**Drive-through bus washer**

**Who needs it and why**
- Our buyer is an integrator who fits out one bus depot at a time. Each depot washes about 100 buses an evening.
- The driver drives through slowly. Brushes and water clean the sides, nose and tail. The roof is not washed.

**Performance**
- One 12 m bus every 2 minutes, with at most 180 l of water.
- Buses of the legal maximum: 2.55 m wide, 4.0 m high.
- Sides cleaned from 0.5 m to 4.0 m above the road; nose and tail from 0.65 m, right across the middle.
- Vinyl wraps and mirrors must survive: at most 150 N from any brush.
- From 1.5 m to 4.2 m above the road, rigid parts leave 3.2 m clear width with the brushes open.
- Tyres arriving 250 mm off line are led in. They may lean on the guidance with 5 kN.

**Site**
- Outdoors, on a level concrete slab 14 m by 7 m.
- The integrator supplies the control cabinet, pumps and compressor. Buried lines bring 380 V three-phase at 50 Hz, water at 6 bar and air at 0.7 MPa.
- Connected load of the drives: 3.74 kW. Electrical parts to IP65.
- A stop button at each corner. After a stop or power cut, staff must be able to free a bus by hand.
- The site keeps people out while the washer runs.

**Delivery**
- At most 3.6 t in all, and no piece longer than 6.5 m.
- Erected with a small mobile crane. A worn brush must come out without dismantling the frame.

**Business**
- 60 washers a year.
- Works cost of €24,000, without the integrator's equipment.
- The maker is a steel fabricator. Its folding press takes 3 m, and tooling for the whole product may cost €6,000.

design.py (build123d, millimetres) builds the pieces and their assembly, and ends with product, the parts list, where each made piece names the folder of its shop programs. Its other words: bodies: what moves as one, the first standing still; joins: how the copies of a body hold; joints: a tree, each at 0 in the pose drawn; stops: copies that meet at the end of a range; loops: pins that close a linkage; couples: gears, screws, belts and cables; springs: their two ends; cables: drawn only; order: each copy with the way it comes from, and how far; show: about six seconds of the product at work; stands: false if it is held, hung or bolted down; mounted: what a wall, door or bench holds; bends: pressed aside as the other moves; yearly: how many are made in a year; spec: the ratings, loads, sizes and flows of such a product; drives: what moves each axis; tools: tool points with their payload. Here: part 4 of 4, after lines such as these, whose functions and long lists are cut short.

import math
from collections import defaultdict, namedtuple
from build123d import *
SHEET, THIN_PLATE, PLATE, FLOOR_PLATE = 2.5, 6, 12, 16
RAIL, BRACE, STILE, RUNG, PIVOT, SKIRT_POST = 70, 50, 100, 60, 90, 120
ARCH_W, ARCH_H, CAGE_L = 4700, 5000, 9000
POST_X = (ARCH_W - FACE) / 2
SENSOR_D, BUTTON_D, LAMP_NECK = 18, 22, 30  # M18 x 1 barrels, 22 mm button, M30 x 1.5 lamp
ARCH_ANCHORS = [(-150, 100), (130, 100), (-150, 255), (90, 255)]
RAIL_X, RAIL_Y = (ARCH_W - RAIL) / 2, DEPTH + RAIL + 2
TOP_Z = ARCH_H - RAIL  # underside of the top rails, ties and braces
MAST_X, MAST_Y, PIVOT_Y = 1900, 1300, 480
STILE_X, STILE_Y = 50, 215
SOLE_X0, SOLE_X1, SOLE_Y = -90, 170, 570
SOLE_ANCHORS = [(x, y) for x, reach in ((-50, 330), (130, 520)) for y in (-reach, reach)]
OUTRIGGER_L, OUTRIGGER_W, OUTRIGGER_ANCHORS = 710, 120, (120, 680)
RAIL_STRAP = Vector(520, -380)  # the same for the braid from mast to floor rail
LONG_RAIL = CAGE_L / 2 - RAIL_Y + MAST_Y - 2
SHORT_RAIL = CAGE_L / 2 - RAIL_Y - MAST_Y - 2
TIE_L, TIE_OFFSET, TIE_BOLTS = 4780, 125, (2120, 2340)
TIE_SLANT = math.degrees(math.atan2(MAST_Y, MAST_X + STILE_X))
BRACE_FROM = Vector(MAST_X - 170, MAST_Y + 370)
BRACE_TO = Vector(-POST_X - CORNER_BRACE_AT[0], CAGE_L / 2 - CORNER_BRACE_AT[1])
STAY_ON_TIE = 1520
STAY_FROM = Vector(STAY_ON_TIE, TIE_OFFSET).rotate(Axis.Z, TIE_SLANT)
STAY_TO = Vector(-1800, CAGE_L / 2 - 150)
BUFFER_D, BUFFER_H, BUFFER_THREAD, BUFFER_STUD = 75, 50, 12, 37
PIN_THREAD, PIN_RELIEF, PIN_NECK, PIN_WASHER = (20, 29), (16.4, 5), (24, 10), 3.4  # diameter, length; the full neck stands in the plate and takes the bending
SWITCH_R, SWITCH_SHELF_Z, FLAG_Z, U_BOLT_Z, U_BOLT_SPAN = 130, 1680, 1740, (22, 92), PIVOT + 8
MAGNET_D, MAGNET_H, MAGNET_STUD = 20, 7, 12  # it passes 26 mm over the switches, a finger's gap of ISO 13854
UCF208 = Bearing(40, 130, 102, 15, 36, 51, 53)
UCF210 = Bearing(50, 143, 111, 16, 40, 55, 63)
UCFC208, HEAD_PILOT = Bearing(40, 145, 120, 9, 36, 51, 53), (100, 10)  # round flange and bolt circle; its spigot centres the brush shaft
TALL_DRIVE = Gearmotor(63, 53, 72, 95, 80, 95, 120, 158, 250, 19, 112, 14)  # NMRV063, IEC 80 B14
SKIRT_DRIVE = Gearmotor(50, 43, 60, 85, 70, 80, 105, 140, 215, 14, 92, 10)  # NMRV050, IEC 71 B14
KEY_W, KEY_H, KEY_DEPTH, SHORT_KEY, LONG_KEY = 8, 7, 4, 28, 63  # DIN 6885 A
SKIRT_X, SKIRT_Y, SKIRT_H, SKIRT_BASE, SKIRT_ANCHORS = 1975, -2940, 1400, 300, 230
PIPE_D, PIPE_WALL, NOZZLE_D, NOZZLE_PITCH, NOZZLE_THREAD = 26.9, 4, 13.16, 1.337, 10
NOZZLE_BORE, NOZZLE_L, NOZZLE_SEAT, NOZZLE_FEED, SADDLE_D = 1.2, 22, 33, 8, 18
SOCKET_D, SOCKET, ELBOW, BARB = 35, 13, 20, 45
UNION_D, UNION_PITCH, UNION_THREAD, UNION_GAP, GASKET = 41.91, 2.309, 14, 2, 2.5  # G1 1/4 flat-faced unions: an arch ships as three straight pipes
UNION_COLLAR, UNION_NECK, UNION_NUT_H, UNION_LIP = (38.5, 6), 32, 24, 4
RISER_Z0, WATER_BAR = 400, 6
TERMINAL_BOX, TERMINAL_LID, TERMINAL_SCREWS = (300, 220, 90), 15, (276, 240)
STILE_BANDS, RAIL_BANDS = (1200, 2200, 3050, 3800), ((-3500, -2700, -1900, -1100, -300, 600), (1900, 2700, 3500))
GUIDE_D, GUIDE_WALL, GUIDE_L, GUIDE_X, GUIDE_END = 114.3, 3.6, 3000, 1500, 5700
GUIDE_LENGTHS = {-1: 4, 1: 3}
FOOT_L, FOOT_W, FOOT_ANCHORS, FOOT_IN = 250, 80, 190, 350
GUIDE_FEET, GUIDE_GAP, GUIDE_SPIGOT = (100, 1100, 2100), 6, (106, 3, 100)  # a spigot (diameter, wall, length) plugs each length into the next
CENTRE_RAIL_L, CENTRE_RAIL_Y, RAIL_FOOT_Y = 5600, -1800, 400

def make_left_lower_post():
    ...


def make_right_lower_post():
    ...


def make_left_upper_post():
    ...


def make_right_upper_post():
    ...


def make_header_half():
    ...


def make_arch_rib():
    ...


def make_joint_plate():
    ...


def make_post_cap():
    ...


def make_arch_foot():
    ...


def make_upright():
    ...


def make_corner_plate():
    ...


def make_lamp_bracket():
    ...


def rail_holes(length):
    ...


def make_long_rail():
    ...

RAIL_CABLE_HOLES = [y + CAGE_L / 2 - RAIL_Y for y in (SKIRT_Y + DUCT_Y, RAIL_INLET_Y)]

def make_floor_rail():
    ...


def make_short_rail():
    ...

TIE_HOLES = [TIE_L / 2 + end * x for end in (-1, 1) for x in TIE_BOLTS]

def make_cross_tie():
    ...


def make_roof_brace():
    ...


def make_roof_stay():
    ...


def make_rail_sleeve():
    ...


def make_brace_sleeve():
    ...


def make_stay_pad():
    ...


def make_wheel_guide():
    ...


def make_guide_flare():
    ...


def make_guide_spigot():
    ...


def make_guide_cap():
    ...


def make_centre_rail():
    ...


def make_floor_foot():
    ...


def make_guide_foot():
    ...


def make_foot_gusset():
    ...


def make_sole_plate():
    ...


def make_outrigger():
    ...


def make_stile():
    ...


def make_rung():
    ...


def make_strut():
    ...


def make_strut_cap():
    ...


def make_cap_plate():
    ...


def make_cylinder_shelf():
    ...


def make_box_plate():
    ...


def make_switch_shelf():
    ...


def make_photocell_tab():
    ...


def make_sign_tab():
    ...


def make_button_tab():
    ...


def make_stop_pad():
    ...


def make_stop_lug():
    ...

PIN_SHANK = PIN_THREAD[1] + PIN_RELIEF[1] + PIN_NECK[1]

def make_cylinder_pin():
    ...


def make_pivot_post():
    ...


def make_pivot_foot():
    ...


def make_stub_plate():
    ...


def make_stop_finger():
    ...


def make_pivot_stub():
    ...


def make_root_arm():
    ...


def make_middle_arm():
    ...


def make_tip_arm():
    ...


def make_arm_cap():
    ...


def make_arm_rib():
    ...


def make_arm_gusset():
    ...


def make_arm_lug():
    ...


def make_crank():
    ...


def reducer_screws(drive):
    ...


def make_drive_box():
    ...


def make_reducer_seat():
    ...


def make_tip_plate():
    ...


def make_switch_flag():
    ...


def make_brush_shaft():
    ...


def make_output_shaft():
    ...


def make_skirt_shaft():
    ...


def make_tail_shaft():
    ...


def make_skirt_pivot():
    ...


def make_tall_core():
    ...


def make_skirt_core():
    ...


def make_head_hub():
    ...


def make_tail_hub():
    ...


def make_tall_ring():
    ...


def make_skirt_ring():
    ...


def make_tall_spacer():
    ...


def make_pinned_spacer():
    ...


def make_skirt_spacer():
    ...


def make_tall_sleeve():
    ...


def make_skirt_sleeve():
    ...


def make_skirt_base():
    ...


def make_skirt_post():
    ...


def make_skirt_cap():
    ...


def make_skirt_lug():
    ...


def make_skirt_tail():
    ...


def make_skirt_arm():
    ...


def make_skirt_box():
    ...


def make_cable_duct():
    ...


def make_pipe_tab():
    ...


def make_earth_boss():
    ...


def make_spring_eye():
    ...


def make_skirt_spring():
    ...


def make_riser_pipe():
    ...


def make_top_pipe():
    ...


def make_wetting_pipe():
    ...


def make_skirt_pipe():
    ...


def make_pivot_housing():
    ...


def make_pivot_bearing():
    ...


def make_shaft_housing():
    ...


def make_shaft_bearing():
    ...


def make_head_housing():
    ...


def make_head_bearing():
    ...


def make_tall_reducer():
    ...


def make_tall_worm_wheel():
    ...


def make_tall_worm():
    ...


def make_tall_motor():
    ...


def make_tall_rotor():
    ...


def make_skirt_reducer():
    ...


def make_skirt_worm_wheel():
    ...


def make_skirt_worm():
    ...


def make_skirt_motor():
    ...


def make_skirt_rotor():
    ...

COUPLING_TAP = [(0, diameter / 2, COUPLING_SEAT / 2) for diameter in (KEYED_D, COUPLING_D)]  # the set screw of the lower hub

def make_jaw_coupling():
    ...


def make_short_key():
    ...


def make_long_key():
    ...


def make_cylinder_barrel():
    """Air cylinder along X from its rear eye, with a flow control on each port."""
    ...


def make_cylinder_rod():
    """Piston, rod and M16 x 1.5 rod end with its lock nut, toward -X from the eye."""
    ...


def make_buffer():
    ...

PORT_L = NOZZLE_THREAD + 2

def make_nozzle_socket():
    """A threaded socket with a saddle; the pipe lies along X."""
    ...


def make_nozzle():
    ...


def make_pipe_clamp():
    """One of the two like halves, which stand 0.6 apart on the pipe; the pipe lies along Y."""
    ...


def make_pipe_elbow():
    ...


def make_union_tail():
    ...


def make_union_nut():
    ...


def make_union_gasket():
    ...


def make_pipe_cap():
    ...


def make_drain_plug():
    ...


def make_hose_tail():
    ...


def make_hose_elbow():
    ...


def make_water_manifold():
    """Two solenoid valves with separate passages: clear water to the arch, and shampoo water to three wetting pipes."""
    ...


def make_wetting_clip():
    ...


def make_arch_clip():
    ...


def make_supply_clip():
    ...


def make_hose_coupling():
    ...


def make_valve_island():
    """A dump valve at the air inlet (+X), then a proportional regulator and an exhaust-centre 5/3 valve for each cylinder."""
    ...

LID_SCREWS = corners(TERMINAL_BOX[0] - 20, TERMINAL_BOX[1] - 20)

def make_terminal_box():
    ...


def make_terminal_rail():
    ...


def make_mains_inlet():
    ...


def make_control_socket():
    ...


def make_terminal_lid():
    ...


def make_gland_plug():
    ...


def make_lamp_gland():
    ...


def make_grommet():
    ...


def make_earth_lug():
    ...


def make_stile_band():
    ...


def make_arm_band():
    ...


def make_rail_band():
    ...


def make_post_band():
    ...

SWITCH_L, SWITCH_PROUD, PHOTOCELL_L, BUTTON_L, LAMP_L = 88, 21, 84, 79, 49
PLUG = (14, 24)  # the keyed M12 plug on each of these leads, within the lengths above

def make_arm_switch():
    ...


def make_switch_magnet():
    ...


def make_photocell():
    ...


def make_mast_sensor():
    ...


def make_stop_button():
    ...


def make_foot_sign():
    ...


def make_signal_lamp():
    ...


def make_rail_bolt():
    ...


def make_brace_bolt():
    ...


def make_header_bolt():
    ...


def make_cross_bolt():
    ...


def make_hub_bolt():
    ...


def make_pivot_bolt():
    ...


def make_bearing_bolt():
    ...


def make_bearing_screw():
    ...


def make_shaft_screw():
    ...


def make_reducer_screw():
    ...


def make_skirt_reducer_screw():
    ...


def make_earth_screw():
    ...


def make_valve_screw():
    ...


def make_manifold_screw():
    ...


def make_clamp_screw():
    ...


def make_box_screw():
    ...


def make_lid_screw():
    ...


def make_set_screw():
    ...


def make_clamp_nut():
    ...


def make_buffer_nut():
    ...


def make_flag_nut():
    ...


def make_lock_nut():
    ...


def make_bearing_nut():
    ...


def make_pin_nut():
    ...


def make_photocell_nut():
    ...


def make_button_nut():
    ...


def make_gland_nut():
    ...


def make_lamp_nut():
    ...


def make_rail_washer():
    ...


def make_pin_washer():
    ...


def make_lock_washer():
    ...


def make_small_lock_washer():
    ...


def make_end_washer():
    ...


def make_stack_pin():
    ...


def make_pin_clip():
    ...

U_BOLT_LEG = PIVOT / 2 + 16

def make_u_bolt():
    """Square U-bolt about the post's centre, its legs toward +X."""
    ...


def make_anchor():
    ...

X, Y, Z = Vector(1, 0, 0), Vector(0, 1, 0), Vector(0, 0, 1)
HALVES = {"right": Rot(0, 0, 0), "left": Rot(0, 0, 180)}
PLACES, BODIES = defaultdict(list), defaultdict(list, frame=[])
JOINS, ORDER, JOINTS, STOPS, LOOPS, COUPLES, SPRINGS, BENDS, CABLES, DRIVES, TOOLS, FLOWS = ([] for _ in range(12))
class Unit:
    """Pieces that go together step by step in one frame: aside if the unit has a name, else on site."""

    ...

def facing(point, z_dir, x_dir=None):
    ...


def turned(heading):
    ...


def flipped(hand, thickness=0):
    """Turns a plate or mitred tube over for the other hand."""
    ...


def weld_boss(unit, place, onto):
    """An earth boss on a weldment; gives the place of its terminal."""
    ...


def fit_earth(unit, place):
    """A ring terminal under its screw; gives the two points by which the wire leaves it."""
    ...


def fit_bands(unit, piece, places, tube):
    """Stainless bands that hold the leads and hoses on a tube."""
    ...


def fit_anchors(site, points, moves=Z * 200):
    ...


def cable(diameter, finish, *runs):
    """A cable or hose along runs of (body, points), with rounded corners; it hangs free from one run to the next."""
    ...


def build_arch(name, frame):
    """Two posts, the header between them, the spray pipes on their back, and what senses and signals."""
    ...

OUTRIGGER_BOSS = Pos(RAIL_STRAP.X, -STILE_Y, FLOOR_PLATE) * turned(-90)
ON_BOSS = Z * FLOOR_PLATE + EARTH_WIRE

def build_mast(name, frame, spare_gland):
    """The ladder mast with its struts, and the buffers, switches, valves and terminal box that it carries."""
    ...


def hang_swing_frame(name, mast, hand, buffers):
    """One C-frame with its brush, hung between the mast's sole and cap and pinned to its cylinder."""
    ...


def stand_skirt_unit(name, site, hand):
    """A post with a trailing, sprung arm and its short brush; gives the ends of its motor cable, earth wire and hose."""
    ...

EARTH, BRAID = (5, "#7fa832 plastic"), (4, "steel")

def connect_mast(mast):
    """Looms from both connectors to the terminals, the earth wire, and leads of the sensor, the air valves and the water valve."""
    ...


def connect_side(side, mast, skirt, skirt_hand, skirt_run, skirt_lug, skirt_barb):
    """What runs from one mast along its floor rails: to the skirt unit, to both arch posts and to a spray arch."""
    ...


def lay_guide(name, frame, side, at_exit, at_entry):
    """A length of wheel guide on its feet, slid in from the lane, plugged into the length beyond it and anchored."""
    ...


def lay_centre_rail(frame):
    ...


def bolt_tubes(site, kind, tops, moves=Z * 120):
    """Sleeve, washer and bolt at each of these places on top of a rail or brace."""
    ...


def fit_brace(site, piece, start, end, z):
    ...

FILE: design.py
def erect():
    """The whole washer, in the order in which it goes up on its slab."""
    slab = Unit(None, Pos())
    halves = {side: slab.at(frame) for side, frame in HALVES.items()}
    masts = {side: half.at(Pos(MAST_X, MAST_Y)) for side, half in halves.items()}
    rails = [("Long rail", LONG_RAIL, Pos(RAIL_X, RAIL_Y - CAGE_L / 2, RAIL / 2) * turned(90)), ("Short rail", SHORT_RAIL, Pos(RAIL_X, CAGE_L / 2 - RAIL_Y, RAIL / 2) * turned(-90))]
    buffers, stiles, floor_rails = {}, {}, {}
    for side, site in masts.items():
        mast, buffers[side], stiles[side] = build_mast(f"{side} mast", site.frame, side == "left")
        site.take(mast, Z * 300)
        for end in (-1, 1):
            anchors = [at for at in SOLE_ANCHORS if end * at[1] > 0] + [(SOLE_X1 + x, end * STILE_Y) for x in OUTRIGGER_ANCHORS]
            fit_anchors(site, anchors, [Z * 200, Y * end * 600])
        footed = Unit(f"{side} floor rail", HALVES[side])
        along = footed.at(Pos(0, 0, FLOOR_PLATE) * rails[0][2])
        rail = along.put("Floor rail", Pos())
        foot = footed.put("Floor foot", Pos(RAIL_X, RAIL_FOOT_Y), Z * -100, [rail])
        footed.put("Foot gusset", facing((RAIL_X + RAIL / 2, RAIL_FOOT_Y - 26, FLOOR_PLATE), -Y, X), X * 150, [rail, foot])
        on_rail = fit_earth(footed, weld_boss(footed, facing((RAIL_X + RAIL / 2, MAST_Y + RAIL_STRAP.Y, FLOOR_PLATE + RAIL / 2), X, Y), rail))
        cable(*BRAID, ("frame", on_rail), ("frame", site.at(OUTRIGGER_BOSS).points(ON_BOSS + X * 10, ON_BOSS)))
        for x in RAIL_CABLE_HOLES:
            JOINS.append([along.put("Grommet", facing((x, RAIL / 2, 0), Y), Y * 30), rail, "snap"])
        halves[side].take(footed, Y * -800)
        fit_anchors(halves[side], [(RAIL_X + end * FOOT_ANCHORS / 2, RAIL_FOOT_Y) for end in (-1, 1)])
        floor_rails[side] = (rail, halves[side].put("Short rail", Pos(0, 0, FLOOR_PLATE) * rails[1][2], Y * 800))
    for name, half in zip(("entry arch", "exit arch"), halves.values()):
        site = half.at(Pos(0, -CAGE_L / 2))
        site.take(build_arch(name, site.frame), Y * -600)
    for side, half in halves.items():
        for _, length, place in rails:
            for stations, way in ((rail_holes(length)[:2], X), (rail_holes(length)[2:], -X)):
                bolt_tubes(half.at(place), "Rail", [Pos(x, 0, FLOOR_PLATE + RAIL / 2) for x in stations], [Z * 120, way * 800])
        tie = Unit(f"{side} tie", half.frame * turned(TIE_SLANT) * Pos(-TIE_L / 2, TIE_OFFSET, ARCH_H))
        tube = tie.put("Cross tie", Pos(0, 0, -RAIL / 2))
        if side == "right":
            tie.put("Stay pad", Pos(TIE_L / 2 + STAY_ON_TIE, 0), weld=[tube])
        half.take(tie, Z * 200)
        bolt_tubes(slab.at(tie.frame), "Rail", [Pos(x, 0) for x in TIE_HOLES])
    for half in halves.values():  # the rails set the arches' places, and the slab is drilled through their feet
        fit_anchors(half.at(Pos(0, -CAGE_L / 2)), [(side * (POST_X + x), y) for side in (-1, 1) for x, y in ARCH_ANCHORS], [Z * 200, Y * 500])
    senses = {"right": 1, "left": -1}
    for side, sense in senses.items():  # a crane lowers the swing frames in while the roof is still open
        for hand in (-1, 1):
            hang_swing_frame(f"{side} {'rear' if hand == sense else 'front'}", masts[side], hand, buffers[side][hand])
    for half in halves.values():
        for piece, length, place in rails:
            half.put(piece, Pos(0, 0, TOP_Z) * place)
            bolt_tubes(half.at(place), "Rail", [Pos(x, 0, TOP_Z + RAIL / 2) for x in rail_holes(length)])
        fit_brace(half, "Roof brace", BRACE_FROM, BRACE_TO, TOP_Z)
    fit_brace(slab, "Roof stay", STAY_FROM, STAY_TO, ARCH_H + FLOOR_PLATE)
    for side, count in GUIDE_LENGTHS.items():
        for k in range(count):
            lay_guide(f"{'right' if side > 0 else 'left'} guide {k + 1}", Pos(side * GUIDE_X, GUIDE_END - (k + 1) * (GUIDE_L + GUIDE_GAP)), side, k == 0, k == count - 1)
    lay_centre_rail(Pos(0, CENTRE_RAIL_Y))
    for side, sense in senses.items():
        skirt = halves[side].at(Pos(SKIRT_X, SKIRT_Y))
        connect_mast(masts[side])
        connect_side(side, masts[side], skirt, sense, *stand_skirt_unit(f"{side} skirt", skirt, sense))
        for hand, stile in stiles[side].items():
            fit_bands(masts[side], "Stile band", [Pos(STILE_X, hand * STILE_Y, z) * flipped(hand) for z in STILE_BANDS], stile)
        for rail, stations in zip(floor_rails[side], RAIL_BANDS):
            fit_bands(halves[side], "Rail band", [facing((RAIL_X, y, FLOOR_PLATE + RAIL / 2), -Y, X) for y in stations], rail)


def copies(piece, shape):
    return [place * shape for place in PLACES[piece]]


def names(piece):
    return [f"{piece}-{k + 1}" for k in range(len(PLACES[piece]))]


erect()

if __name__ == "__main__":
    tall_ring, skirt_ring = make_tall_ring(), make_skirt_ring()
    assembly = Compound(children=[
        *copies("Left lower post", make_left_lower_post()),  # Left lower post
        *copies("Right lower post", make_right_lower_post()),  # Right lower post
        *copies("Left upper post", make_left_upper_post()),  # Left upper post
        *copies("Right upper post", make_right_upper_post()),  # Right upper post
        *copies("Header half", make_header_half()),  # Header half
        *copies("Arch rib", make_arch_rib()),  # Arch rib
        *copies("Joint plate", make_joint_plate()),  # Joint plate
        *copies("Post cap", make_post_cap()),  # Post cap
        *copies("Arch foot", make_arch_foot()),  # Arch foot
        *copies("Upright", make_upright()),  # Upright
        *copies("Corner plate", make_corner_plate()),  # Corner plate
        *copies("Lamp bracket", make_lamp_bracket()),  # Lamp bracket
        *copies("Long rail", make_long_rail()),  # Long rail
        *copies("Floor rail", make_floor_rail()),  # Floor rail
        *copies("Short rail", make_short_rail()),  # Short rail
        *copies("Cross tie", make_cross_tie()),  # Cross tie
        *copies("Roof brace", make_roof_brace()),  # Roof brace
        *copies("Roof stay", make_roof_stay()),  # Roof stay
        *copies("Stay pad", make_stay_pad()),  # Stay pad
        *copies("Foot gusset", make_foot_gusset()),  # Foot gusset
        *copies("Sole plate", make_sole_plate()),  # Sole plate
        *copies("Outrigger", make_outrigger()),  # Outrigger
        *copies("Stile", make_stile()),  # Stile
        *copies("Rung", make_rung()),  # Rung
        *copies("Strut", make_strut()),  # Strut
        *copies("Strut cap", make_strut_cap()),  # Strut cap
        *copies("Cap plate", make_cap_plate()),  # Cap plate
        *copies("Cylinder shelf", make_cylinder_shelf()),  # Cylinder shelf
        *copies("Box plate", make_box_plate()),  # Box plate
        *copies("Switch shelf", make_switch_shelf()),  # Switch shelf
        *copies("Photocell tab", make_photocell_tab()),  # Photocell tab
        *copies("Sign tab", make_sign_tab()),  # Sign tab
        *copies("Button tab", make_button_tab()),  # Button tab
        *copies("Stop lug", make_stop_lug()),  # Stop lug
        *copies("Stop pad", make_stop_pad()),  # Stop pad
        *copies("Pivot post", make_pivot_post()),  # Pivot post
        *copies("Pivot foot", make_pivot_foot()),  # Pivot foot
        *copies("Stub plate", make_stub_plate()),  # Stub plate
        *copies("Stop finger", make_stop_finger()),  # Stop finger
        *copies("Root arm", make_root_arm()),  # Root arm
        *copies("Middle arm", make_middle_arm()),  # Middle arm
        *copies("Tip arm", make_tip_arm()),  # Tip arm
        *copies("Arm cap", make_arm_cap()),  # Arm cap
        *copies("Arm rib", make_arm_rib()),  # Arm rib
        *copies("Arm gusset", make_arm_gusset()),  # Arm gusset
        *copies("Arm lug", make_arm_lug()),  # Arm lug
        *copies("Crank", make_crank()),  # Crank
        *copies("Drive box", make_drive_box()),  # Drive box
        *copies("Reducer seat", make_reducer_seat()),  # Reducer seat
        *copies("Tip plate", make_tip_plate()),  # Tip plate
        *copies("Skirt base", make_skirt_base()),  # Skirt base
        *copies("Skirt post", make_skirt_post()),  # Skirt post
        *copies("Skirt cap", make_skirt_cap()),  # Skirt cap
        *copies("Skirt lug", make_skirt_lug()),  # Skirt lug
        *copies("Skirt tail", make_skirt_tail()),  # Skirt tail
        *copies("Skirt arm", make_skirt_arm()),  # Skirt arm
        *copies("Skirt box", make_skirt_box()),  # Skirt box
        *copies("Cable duct", make_cable_duct()),  # Cable duct
        *copies("Pipe tab", make_pipe_tab()),  # Pipe tab
        *copies("Earth boss", make_earth_boss()),  # Earth boss
        *copies("Spring eye", make_spring_eye()),  # Spring eye
        *copies("Pivot stub", make_pivot_stub()),  # Pivot stub
        *copies("Skirt pivot", make_skirt_pivot()),  # Skirt pivot
        *copies("Wheel guide", make_wheel_guide()),  # Wheel guide
        *copies("Guide flare", make_guide_flare()),  # Guide flare
        *copies("Guide spigot", make_guide_spigot()),  # Guide spigot
        *copies("Guide cap", make_guide_cap()),  # Guide cap
        *copies("Guide foot", make_guide_foot()),  # Guide foot
        *copies("Centre rail", make_centre_rail()),  # Centre rail
        *copies("Floor foot", make_floor_foot()),  # Floor foot
        *copies("Rail sleeve", make_rail_sleeve()),  # Rail sleeve
        *copies("Brace sleeve", make_brace_sleeve()),  # Brace sleeve
        *copies("Cylinder pin", make_cylinder_pin()),  # Cylinder pin
        *copies("Switch flag", make_switch_flag()),  # Switch flag
        *copies("Brush shaft", make_brush_shaft()),  # Brush shaft
        *copies("Output shaft", make_output_shaft()),  # Output shaft
        *copies("Skirt shaft", make_skirt_shaft()),  # Skirt shaft
        *copies("Tail shaft", make_tail_shaft()),  # Tail shaft
        *copies("Skirt spring", make_skirt_spring()),  # Skirt spring
        *copies("Riser pipe", make_riser_pipe()),  # Riser pipe
        *copies("Top pipe", make_top_pipe()),  # Top pipe
        *copies("Wetting pipe", make_wetting_pipe()),  # Wetting pipe
        *copies("Skirt pipe", make_skirt_pipe()),  # Skirt pipe
        *copies("Tall core", make_tall_core()),  # Tall core
        *copies("Skirt core", make_skirt_core()),  # Skirt core
        *copies("Head hub", make_head_hub()),  # Head hub
        *copies("Tail hub", make_tail_hub()),  # Tail hub
        *copies("Tall spacer", make_tall_spacer()),  # Tall spacer
        *copies("Pinned spacer", make_pinned_spacer()),  # Pinned spacer
        *copies("Skirt spacer", make_skirt_spacer()),  # Skirt spacer
        *copies("Tall sleeve", make_tall_sleeve()),  # Tall sleeve
        *copies("Skirt sleeve", make_skirt_sleeve()),  # Skirt sleeve
        *copies("Red tall ring", tall_ring),  # Red tall ring
        *copies("Yellow tall ring", tall_ring),  # Yellow tall ring
        *copies("Blue tall ring", tall_ring),  # Blue tall ring
        *copies("Red skirt ring", skirt_ring),  # Red skirt ring
        *copies("Yellow skirt ring", skirt_ring),  # Yellow skirt ring
        *copies("Blue skirt ring", skirt_ring),  # Blue skirt ring
        *copies("Pivot housing", make_pivot_housing()),  # Pivot housing
        *copies("Pivot bearing", make_pivot_bearing()),  # Pivot bearing
        *copies("Shaft housing", make_shaft_housing()),  # Shaft housing
        *copies("Shaft bearing", make_shaft_bearing()),  # Shaft bearing
        *copies("Head housing", make_head_housing()),  # Head housing
        *copies("Head bearing", make_head_bearing()),  # Head bearing
        *copies("Tall reducer", make_tall_reducer()),  # Tall reducer
        *copies("Tall worm wheel", make_tall_worm_wheel()),  # Tall worm wheel
        *copies("Tall worm", make_tall_worm()),  # Tall worm
        *copies("Tall motor", make_tall_motor()),  # Tall motor
        *copies("Tall rotor", make_tall_rotor()),  # Tall rotor
        *copies("Skirt reducer", make_skirt_reducer()),  # Skirt reducer
        *copies("Skirt worm wheel", make_skirt_worm_wheel()),  # Skirt worm wheel
        *copies("Skirt worm", make_skirt_worm()),  # Skirt worm
        *copies("Skirt motor", make_skirt_motor()),  # Skirt motor
        *copies("Skirt rotor", make_skirt_rotor()),  # Skirt rotor
        *copies("Jaw coupling", make_jaw_coupling()),  # Jaw coupling
        *copies("Short key", make_short_key()),  # Short key
        *copies("Long key", make_long_key()),  # Long key
        *copies("Cylinder barrel", make_cylinder_barrel()),  # Cylinder barrel
        *copies("Cylinder rod", make_cylinder_rod()),  # Cylinder rod
        *copies("Valve island", make_valve_island()),  # Valve island
        *copies("Water manifold", make_water_manifold()),  # Water manifold
        *copies("Buffer", make_buffer()),  # Buffer
        *copies("Nozzle", make_nozzle()),  # Nozzle
        *copies("Pipe clamp", make_pipe_clamp()),  # Pipe clamp
        *copies("Pipe elbow", make_pipe_elbow()),  # Pipe elbow
        *copies("Union tail", make_union_tail()),  # Union tail
        *copies("Union nut", make_union_nut()),  # Union nut
        *copies("Union gasket", make_union_gasket()),  # Union gasket
        *copies("Pipe cap", make_pipe_cap()),  # Pipe cap
        *copies("Drain plug", make_drain_plug()),  # Drain plug
        *copies("Nozzle socket", make_nozzle_socket()),  # Nozzle socket
        *copies("Wetting clip", make_wetting_clip()),  # Wetting clip
        *copies("Arch clip", make_arch_clip()),  # Arch clip
        *copies("Supply clip", make_supply_clip()),  # Supply clip
        *copies("Stile band", make_stile_band()),  # Stile band
        *copies("Arm band", make_arm_band()),  # Arm band
        *copies("Rail band", make_rail_band()),  # Rail band
        *copies("Post band", make_post_band()),  # Post band
        *copies("Hose tail", make_hose_tail()),  # Hose tail
        *copies("Hose elbow", make_hose_elbow()),  # Hose elbow
        *copies("Hose coupling", make_hose_coupling()),  # Hose coupling
        *copies("Terminal box", make_terminal_box()),  # Terminal box
        *copies("Terminal rail", make_terminal_rail()),  # Terminal rail
        *copies("Mains inlet", make_mains_inlet()),  # Mains inlet
        *copies("Control socket", make_control_socket()),  # Control socket
        *copies("Gland plug", make_gland_plug()),  # Gland plug
        *copies("Grommet", make_grommet()),  # Grommet
        *copies("Lamp gland", make_lamp_gland()),  # Lamp gland
        *copies("Gland nut", make_gland_nut()),  # Gland nut
        *copies("Earth lug", make_earth_lug()),  # Earth lug
        *copies("Terminal lid", make_terminal_lid()),  # Terminal lid
        *copies("Arm switch", make_arm_switch()),  # Arm switch
        *copies("Switch magnet", make_switch_magnet()),  # Switch magnet
        *copies("Photocell", make_photocell()),  # Photocell
        *copies("Mast sensor", make_mast_sensor()),  # Mast sensor
        *copies("Stop button", make_stop_button()),  # Stop button
        *copies("Signal lamp", make_signal_lamp()),  # Signal lamp
        *copies("Foot sign", make_foot_sign()),  # Foot sign
        *copies("Photocell nut", make_photocell_nut()),  # Photocell nut
        *copies("Button nut", make_button_nut()),  # Button nut
        *copies("Lamp nut", make_lamp_nut()),  # Lamp nut
        *copies("U-bolt", make_u_bolt()),  # U-bolt
        *copies("End washer", make_end_washer()),  # End washer
        *copies("Rail washer", make_rail_washer()),  # Rail washer
        *copies("Pin washer", make_pin_washer()),  # Pin washer
        *copies("Small lock washer", make_small_lock_washer()),  # Small lock washer
        *copies("Lock washer", make_lock_washer()),  # Lock washer
        *copies("Anchor", make_anchor()),  # Anchor
        *copies("Rail bolt", make_rail_bolt()),  # Rail bolt
        *copies("Brace bolt", make_brace_bolt()),  # Brace bolt
        *copies("Header bolt", make_header_bolt()),  # Header bolt
        *copies("Cross bolt", make_cross_bolt()),  # Cross bolt
        *copies("Hub bolt", make_hub_bolt()),  # Hub bolt
        *copies("Pivot bolt", make_pivot_bolt()),  # Pivot bolt
        *copies("Bearing bolt", make_bearing_bolt()),  # Bearing bolt

        *copies("Bearing screw", make_bearing_screw()),  # Bearing screw
        *copies("Shaft screw", make_shaft_screw()),  # Shaft screw
        *copies("Reducer screw", make_reducer_screw()),  # Reducer screw
        *copies("Skirt reducer screw", make_skirt_reducer_screw()),  # Skirt reducer screw
        *copies("Manifold screw", make_manifold_screw()),  # Manifold screw
        *copies("Clamp screw", make_clamp_screw()),  # Clamp screw
        *copies("Box screw", make_box_screw()),  # Box screw
        *copies("Lid screw", make_lid_screw()),  # Lid screw
        *copies("Set screw", make_set_screw()),  # Set screw
        *copies("Flag nut", make_flag_nut()),  # Flag nut
        *copies("Lock nut", make_lock_nut()),  # Lock nut
        *copies("Bearing nut", make_bearing_nut()),  # Bearing nut
        *copies("Pin nut", make_pin_nut()),  # Pin nut
        *copies("Clamp nut", make_clamp_nut()),  # Clamp nut
        *copies("Buffer nut", make_buffer_nut()),  # Buffer nut
        *copies("Earth screw", make_earth_screw()),  # Earth screw
        *copies("Valve screw", make_valve_screw()),  # Valve screw
        *copies("Pin clip", make_pin_clip()),  # Pin clip
        *copies("Stack pin", make_stack_pin()),  # Stack pin
    ])

PAINT, STAINLESS, S235, V2A = "#d3d3c5 paint", "stainless steel", "mild steel S235", "stainless steel 304"
FILL = {"Red": "#c41a28 plastic", "Yellow": "#ecc80c plastic", "Blue": "#103c8c plastic"}
PAINTED = (
    "Left lower post", "Right lower post", "Left upper post", "Right upper post", "Header half", "Arch rib", "Joint plate", "Post cap", "Arch foot", "Upright",
    "Corner plate", "Lamp bracket", "Long rail", "Short rail", "Cross tie", "Roof brace", "Roof stay", "Stay pad", "Foot gusset", "Sole plate", "Outrigger",
    "Stile", "Rung", "Strut", "Strut cap", "Cap plate", "Cylinder shelf", "Box plate", "Switch shelf", "Photocell tab", "Sign tab", "Button tab", "Stop lug", "Stop pad", "Pivot post", "Pivot foot",
    "Stop finger", "Root arm", "Middle arm", "Tip arm", "Arm cap", "Arm rib", "Arm gusset", "Crank", "Drive box", "Tip plate", "Skirt base", "Skirt post",
    "Skirt cap", "Skirt lug", "Skirt tail", "Skirt arm", "Skirt box", "Spring eye", "Floor rail", "Stub plate", "Arm lug", "Cable duct", "Pipe tab")
DARK_PAINTED = ("Wheel guide", "Guide flare", "Guide spigot", "Guide cap", "Guide foot", "Centre rail", "Floor foot")
RUSTLESS = ("Rail sleeve", "Brace sleeve", "Cylinder pin", "Switch flag", "Brush shaft", "Output shaft", "Skirt shaft", "Tail shaft", "Skirt spring", "Riser pipe", "Top pipe",
            "Wetting pipe", "Skirt pipe", "Earth boss")


def made(pieces, material, finish):
    return {piece: {"folder": piece.lower().replace(" ", "_"), "material": material, "finish": finish} for piece in pieces}


def bought(name, material, finish, grams, *threads):
    return {"bought": name, "material": material, "finish": finish, "grams": grams, "threads": list(threads)}


def thread(male, d, pitch, start, end):
    return {"male": male, "d": d, "pitch": pitch, "from": list(start), "to": list(end)}


SENSOR_THREAD = thread(True, SENSOR_D, 1, (0, 0, 0), (0, 0, PLUG[1] - PHOTOCELL_L))
WIRED_BOX = "terminal box 300 x 220 IP66 with 17 glands, a rail of two-tier 500 V terminals and two 24-pole connectors 16 A"


def ball_unit(kind, name, size, housing_grams, ring_grams):
    z = size.height - 7
    return {f"{kind} housing": bought(name, "cast iron", "#33383a paint", housing_grams),
            f"{kind} bearing": bought(name, "bearing steel 100Cr6", "steel", ring_grams, thread(False, 8, 1.25, (size.bore / 2, 0, z), (size.ring / 2, 0, z)))}


def gearmotor(kind, name, drive, *grams):
    taps = [thread(False, 8, 1.25, at, at + Z * drive.tap) for at in reducer_screws(drive)]
    return {f"{kind} reducer": bought(name, "aluminium A380", "#6d757d paint", grams[0], *taps),
            f"{kind} worm wheel": bought(name, "phosphor bronze", "bronze", grams[1]),
            f"{kind} worm": bought(name, "case-hardening steel 16MnCr5", "steel", grams[2]),
            f"{kind} motor": bought(name, "aluminium A380", "#6d757d paint", grams[3]),
            f"{kind} rotor": bought(name, "steel C45", "steel", grams[4])}


def show_step(seconds, turns, front, rear, skirt):
    move = {f"{side} {brush} brush": 360 * turns * faster for side in HALVES for brush, faster in (("front", 1), ("rear", 1), ("skirt", 1.5))}
    move |= {f"{side} {arm} arm": angle for side in HALVES for arm, angle in (("front", front), ("rear", rear), ("skirt", skirt))}
    return {"move": move, "seconds": seconds, "steady": True}


product = {
    "name": "Drive-through bus washer with four tall brushes and two skirt brushes",
    "yearly": 60,
    "pieces": {
        **made(PAINTED, S235, PAINT),
        **made(("Pivot stub", "Skirt pivot"), "structural steel S355", PAINT),
        **made(DARK_PAINTED, S235, "#63676c paint"),
        **made(RUSTLESS, V2A, STAINLESS),
        **made(("Tall core", "Skirt core"), "aluminium 6063-T6", "aluminium"),
        **made(("Head hub", "Tail hub", "Reducer seat"), "aluminium 6061-T6", "aluminium"),
        **made(("Tall spacer", "Pinned spacer", "Skirt spacer", "Tall sleeve", "Skirt sleeve"), "PVC", "dark grey plastic"),
        **{f"{colour} {kind} ring": {"folder": f"{kind}_ring", "material": "foam", "finish": finish} for kind in ("tall", "skirt") for colour, finish in FILL.items()},
        **ball_unit("Pivot", "flanged ball bearing unit UCF210, sealed", UCF210, 1800, 700),
        **ball_unit("Shaft", "flanged ball bearing unit UCF208, sealed", UCF208, 1300, 600),
        **ball_unit("Head", "piloted flanged ball bearing unit UCFC208, sealed", UCFC208, 1400, 600),
        **gearmotor("Tall", "worm reducer NMRV063 15:1 with IEC 80 B14 induction motor 380 V 750 W 1400 rpm IP65", TALL_DRIVE, 3900, 1600, 700, 7000, 3000),
        **gearmotor("Skirt", "worm reducer NMRV050 10:1 with IEC 71 B14 induction motor 380 V 370 W 1400 rpm IP65", SKIRT_DRIVE, 2100, 900, 500, 4400, 1900),
        "Jaw coupling": bought("flexible jaw coupling size 28, 95 N m, keyed bores 25", "cast iron", "blackened steel", 1500, thread(False, 8, 1.25, *COUPLING_TAP)),
        "Short key": bought(f"parallel key DIN 6885 A 8x7x{SHORT_KEY}", V2A, STAINLESS, 12),
        "Long key": bought(f"parallel key DIN 6885 A 8x7x{LONG_KEY}", V2A, STAINLESS, 27),
        "Cylinder barrel": bought("air cylinder ISO 15552 63 x 350, 10 bar, with end cushions, swivel eyes and flow controls", "aluminium 6063-T6", "#4a4f55 paint", 3220),
        "Cylinder rod": bought("air cylinder ISO 15552 63 x 350, 10 bar, with end cushions, swivel eyes and flow controls", "steel C45", "chrome", 1690),
        "Valve island": bought("valve island, two 5/3 exhaust-centre solenoid valves 24 V 5 W, two proportional regulators, lockable dump and soft-start valve, pressure switch, IP65",
                               "aluminium 6061-T6", "#26292c paint", 3700),
        "Water manifold": bought("twin solenoid water valve 24 V 20 W, DN25 and DN20 with separate inlets, 10 bar, IP67", "PA6-GF30", "black plastic", 1400),
        "Buffer": bought("rubber buffer 75 x 50 with M12 stud, 350 N/mm, 6 kN", "rubber EPDM", "black rubber", 380, thread(True, BUFFER_THREAD, 1.75, (0, 0, 0), (0, 0, -BUFFER_STUD))),
        "Nozzle": bought("flat fan nozzle R1/4, 80 degrees, 2.2 l/min at 6 bar", "brass C360", "brass", 45, thread(True, NOZZLE_D, NOZZLE_PITCH, (0, 0, 0), (0, 0, -NOZZLE_THREAD))),
        "Pipe clamp": bought("pipe clamp half for 3/4 inch pipe, one bolt", "PP", "black plastic", 25),
        "Pipe elbow": bought("union elbow, socket-weld 3/4 inch x G1 1/4", V2A, STAINLESS, 400, thread(True, UNION_D, UNION_PITCH, (0, 0, -ELBOW), (0, 0, -ELBOW - UNION_THREAD))),
        "Union tail": bought("flat-faced union tail, socket-weld 3/4 inch", V2A, STAINLESS, 65),
        "Union nut": bought("union nut G1 1/4", "brass CW617N", "brass", 125, thread(False, UNION_D, UNION_PITCH, (0, 0, 0), (0, 0, UNION_NUT_H - UNION_LIP))),
        "Union gasket": bought("flat gasket 2.5 mm for a G1 1/4 union", "rubber EPDM", "black rubber", 2),
        "Pipe cap": bought("socket-weld reducer 3/4 inch x Rp1/4", V2A, STAINLESS, 115, thread(False, NOZZLE_D, NOZZLE_PITCH, (0, 0, -PORT_L), (0, 0, 0))),
        "Drain plug": bought("hexagon plug R1/4", "brass C360", "brass", 24, thread(True, NOZZLE_D, NOZZLE_PITCH, (0, 0, 0), (0, 0, -NOZZLE_THREAD))),
        "Nozzle socket": bought("weld-on saddle socket Rp1/4 for 3/4 inch pipe", V2A, STAINLESS, 22, thread(False, NOZZLE_D, NOZZLE_PITCH, (0, 0, NOZZLE_SEAT), (0, 0, NOZZLE_SEAT - PORT_L))),
        **{f"{kind} clip": bought(f"worm-drive hose clip DIN 3017, {span}", V2A, STAINLESS, grams) for kind, span, grams in (("Wetting", "16-25", 17), ("Arch", "20-32", 20), ("Supply", "25-40", 23))},
        **{f"{kind} band": bought("coated ball-lock cable band 8 x 0.5", V2A, STAINLESS, grams) for kind, grams in (("Stile", 14), ("Arm", 13), ("Rail", 9), ("Post", 15))},
        "Hose tail": bought("socket-weld hose tail 3/4 inch x 19", V2A, STAINLESS, 120),
        "Hose elbow": bought("socket-weld hose elbow 3/4 inch x 13", V2A, STAINLESS, 240),
        "Hose coupling": bought("cam-lock hose plug DN25", "aluminium A356", "aluminium", 250),
        "Terminal box": bought(WIRED_BOX, "PC V0", "#3a3e42 plastic", 1100,
                               *[thread(False, 4, 0.7, (x, y, TERMINAL_BOX[2]), (x, y, TERMINAL_BOX[2] - 14)) for x, y in LID_SCREWS]),
        "Terminal rail": bought(WIRED_BOX, "PA6 V0", "grey plastic", 550),
        "Mains inlet": bought(WIRED_BOX, "PA6 V0", "#3a3e42 plastic", 200),
        "Control socket": bought(WIRED_BOX, "PA6 V0", "#3a3e42 plastic", 200),
        "Gland plug": bought("sealing plug 5 mm for a cable gland", "PA6", "black plastic", 1),
        "Grommet": bought("open grommet for a 50 mm hole in 2.5 mm sheet", "rubber EPDM", "black rubber", 11),
        "Lamp gland": bought("cable gland M12 x 1.5, 3 to 6.5 mm", "PA6", "grey plastic", 4, thread(True, 12, 1.5, (0, 0, 0), (0, 0, -9))),
        "Gland nut": bought("lock nut M12 x 1.5", "PA6", "grey plastic", 1, thread(False, 12, 1.5, (0, 0, 0), (0, 0, 5))),
        "Earth lug": bought("ring terminal M8 for 6 mm2 earth wire, tinned", "copper", "steel", 6),
        "Terminal lid": bought("box lid 300 x 220 with foamed-in gasket", "PC V0", "#3a3e42 plastic", 560),
        "Arm switch": bought("magnetic proximity sensor M18, 24 V PNP, 40 mm, IP67, with M12 plug", V2A, STAINLESS, 85, thread(True, SENSOR_D, 1, (0, 0, 0), (0, 0, SWITCH_PROUD - SWITCH_L + PLUG[1]))),
        "Switch magnet": bought("potted actuating magnet 20 x 7 with M6 stud", V2A, STAINLESS, 18, thread(True, 6, 1, (0, 0, 0), (0, 0, MAGNET_STUD))),
        "Photocell": bought("through-beam photoelectric sensor M18, 24 V, IP67, with M12 plug", "PBT-GF30", "black plastic", 45, SENSOR_THREAD),
        "Mast sensor": bought("diffuse photoelectric sensor M18, 1 m range, 24 V, IP67, with M12 plug", "PBT-GF30", "black plastic", 45, SENSOR_THREAD),
        "Stop button": bought("emergency stop button 22 mm, two NC contacts 24 V, IP67", "PA6 V0", "#c4202c plastic", 70, thread(True, BUTTON_D, 1, (0, 0, 0), (0, 0, PLUG[1] - BUTTON_L))),
        "Signal lamp": bought("red and green LED signal lamp 70 mm, 24 V 3 W, IP67", "PC", "black plastic", 150, thread(True, LAMP_NECK, 1.5, (0, 0, 0), (0, 0, PLUG[1] - LAMP_L))),
        "Photocell nut": bought("lock nut M18 x 1", "PA6", "black plastic", 1, thread(False, SENSOR_D, 1, (0, 0, 0), (0, 0, 4))),
        "Button nut": bought("lock nut M22 x 1", "PA6", "black plastic", 2, thread(False, BUTTON_D, 1, (0, 0, 0), (0, 0, 6))),
        "Lamp nut": bought("lock nut M30 x 1.5", "PA6", "black plastic", 3, thread(False, LAMP_NECK, 1.5, (0, 0, 0), (0, 0, 6))),
        "Foot sign": bought("printed safety sign 280 x 150 x 2, keep feet off the wheel guides while pushing an arm", "aluminium 6061-T6", "#ecc80c paint", 225),
        "U-bolt": bought("square U-bolt M8 for 90 mm tube", V2A, STAINLESS, 120,
                         *[thread(True, 8, 1.25, (U_BOLT_LEG - 30, y, 0), (U_BOLT_LEG, y, 0)) for y in (-U_BOLT_SPAN / 2, U_BOLT_SPAN / 2)]),
        "End washer": bought("shaft end washer 10.5 x 34 x 4", V2A, STAINLESS, 26),
        "Stack pin": bought("slotted spring pin ISO 8752, 8 x 120", V2A, STAINLESS, 28),
        "Rail washer": bought("wide wedge lock washer pair for M12", V2A, STAINLESS, 8),
        "Pin washer": bought("wide wedge lock washer pair for M20", V2A, STAINLESS, 21),
        "Small lock washer": bought("wedge lock washer pair for M8", V2A, STAINLESS, 1),
        "Lock washer": bought("wedge lock washer pair for M10", V2A, STAINLESS, 2),
        "Anchor": bought("wedge anchor M16 x 145 with nut and washer", V2A, STAINLESS, 110),  # only what stands above the slab is drawn and weighed
        **{piece: {"bought": name, "material": V2A, "finish": STAINLESS} for piece, name in {
            "Rail bolt": "ISO4017 M12x85", "Brace bolt": "ISO4017 M12x65", "Header bolt": "ISO4017 M12x35", "Cross bolt": "ISO4017 M12x110", "Hub bolt": "ISO4017 M12x70",
            "Pivot bolt": "ISO4017 M14x50", "Bearing bolt": "ISO4017 M14x45", "Bearing screw": "ISO4017 M14x30", "Shaft screw": "ISO4017 M10x25",
            "Reducer screw": "ISO4762 M8x35", "Skirt reducer screw": "ISO4762 M8x16", "Manifold screw": "ISO4762 M8x60", "Clamp screw": "ISO4762 M6x70",
            "Box screw": "ISO4762 M6x12", "Lid screw": "ISO4762 M4x25", "Set screw": "ISO4026 M8x8", "Flag nut": "ISO7040 M8", "Lock nut": "ISO7040 M12",
            "Bearing nut": "ISO7040 M14", "Pin nut": "ISO7040 M20", "Clamp nut": "ISO7040 M6", "Buffer nut": "ISO4032 M12",
            "Earth screw": "ISO4762 M8x16", "Valve screw": "ISO4762 M8x35", "Pin clip": "DIN6799 12"}.items()},
    },
    "bodies": dict(BODIES),
    "joins": JOINS,
    "joints": JOINTS,
    "stops": STOPS,
    "loops": LOOPS,
    "couples": COUPLES,
    "springs": SPRINGS,
    "bends": BENDS,
    "drives": DRIVES,
    "tools": TOOLS,
    # Cabinet, pumps, dosing unit and compressor stand apart. Their buried lines end at each mast's mains inlet, control socket, two water barbs and air inlet.
    # Supplies, for each mast:
    #   380 V 3~ 50 Hz, from the cabinet's 30 mA breaker through two safety contactors: 5.1 A running, 14 A while a motor starts
    #     two tall brush motors, 2.0 A each: a motor breaker, contactor and power transducer each, 4G1.5 cable of 10 mm up the stile and along the upper arm
    #     one skirt motor, 1.1 A: its motor breaker and contactor, 4G1.5 cable inside the floor rail and the duct
    #     earth: a core to each motor, 6 mm2 to stile and skirt post, a braid across each pivot and one to the floor rail, all on stainless bosses; the arches carry only 24 V
    #   24 V DC from the cabinet's fused 5 A supply: 2.1 A, in leads of 5 mm, 5 x 0.34 (12 x 0.14 to the valve island)
    #     four arm switches (open, closed), the mast's sensor, and one end of the entry and of the exit light beam: PLC inputs
    #     valve island: four PLC outputs (open, close), two 0-10 V pressure set points, an input for the pressure switch; the safety relay feeds its dump valve
    #     water valves: one output for the arch, one for the brushes; signal lamp (right mast): two outputs
    #     two stop buttons: two channels of the safety relay, which drops the contactors and the dump valve. The 5/3 valves centre, as in a power cut:
    #     both ends of each cylinder are vented, the arms stop on their flow controls and can be pushed aside by hand. A restart needs a reset, and fills softly.
    #   clear water at 6 bar: the arch's 23 nozzles, 51 l/min (left mast: pre-wet; right mast: final rinse)
    #   air at 0.7 MPa, regulated for each cylinder: 0.45 MPa at most to start a free swing; on the bus 0.25 MPa (90 N) at most along the side, 0.1 MPa (110 N) across an end.
    #     The spinning fill bears 130 N. Within these limits the PLC holds each motor's power, and with it the depth, by the pressure; on overload it opens the arm.
    "cables": CABLES,
    "order": ORDER,
    "show": [
        show_step(1.2, 1, 0, 78, 0),
        show_step(1.4, 3, 0, 8, 28),
        show_step(0.8, 4, 8, 8, 28),
        show_step(1.4, 6, 75, 8, 0),
        show_step(1.4, 8, 0, 0, 0),
    ],
    "stands": False,
    "mounted": [name for piece in ("Anchor", "Sole plate", "Outrigger", "Arch foot", "Skirt base", "Floor foot", "Guide foot") for name in names(piece)],
    "spec": {"grams": 2_900_000, "volts": 380, "watts": 3740, "ip": 65, "flows": FLOWS,
             "loads": [{"on": "Drive box-1", "newtons": 1300, "way": [0, 0, -1]}, {"in": "Riser pipe-1", "bar": WATER_BAR}]},
}
product["pieces"]["Cylinder pin"]["threads"] = [thread(True, PIN_THREAD[0], 2.5, (0, 0, PIN_THREAD[1] - PIN_SHANK), (0, 0, -PIN_SHANK))]
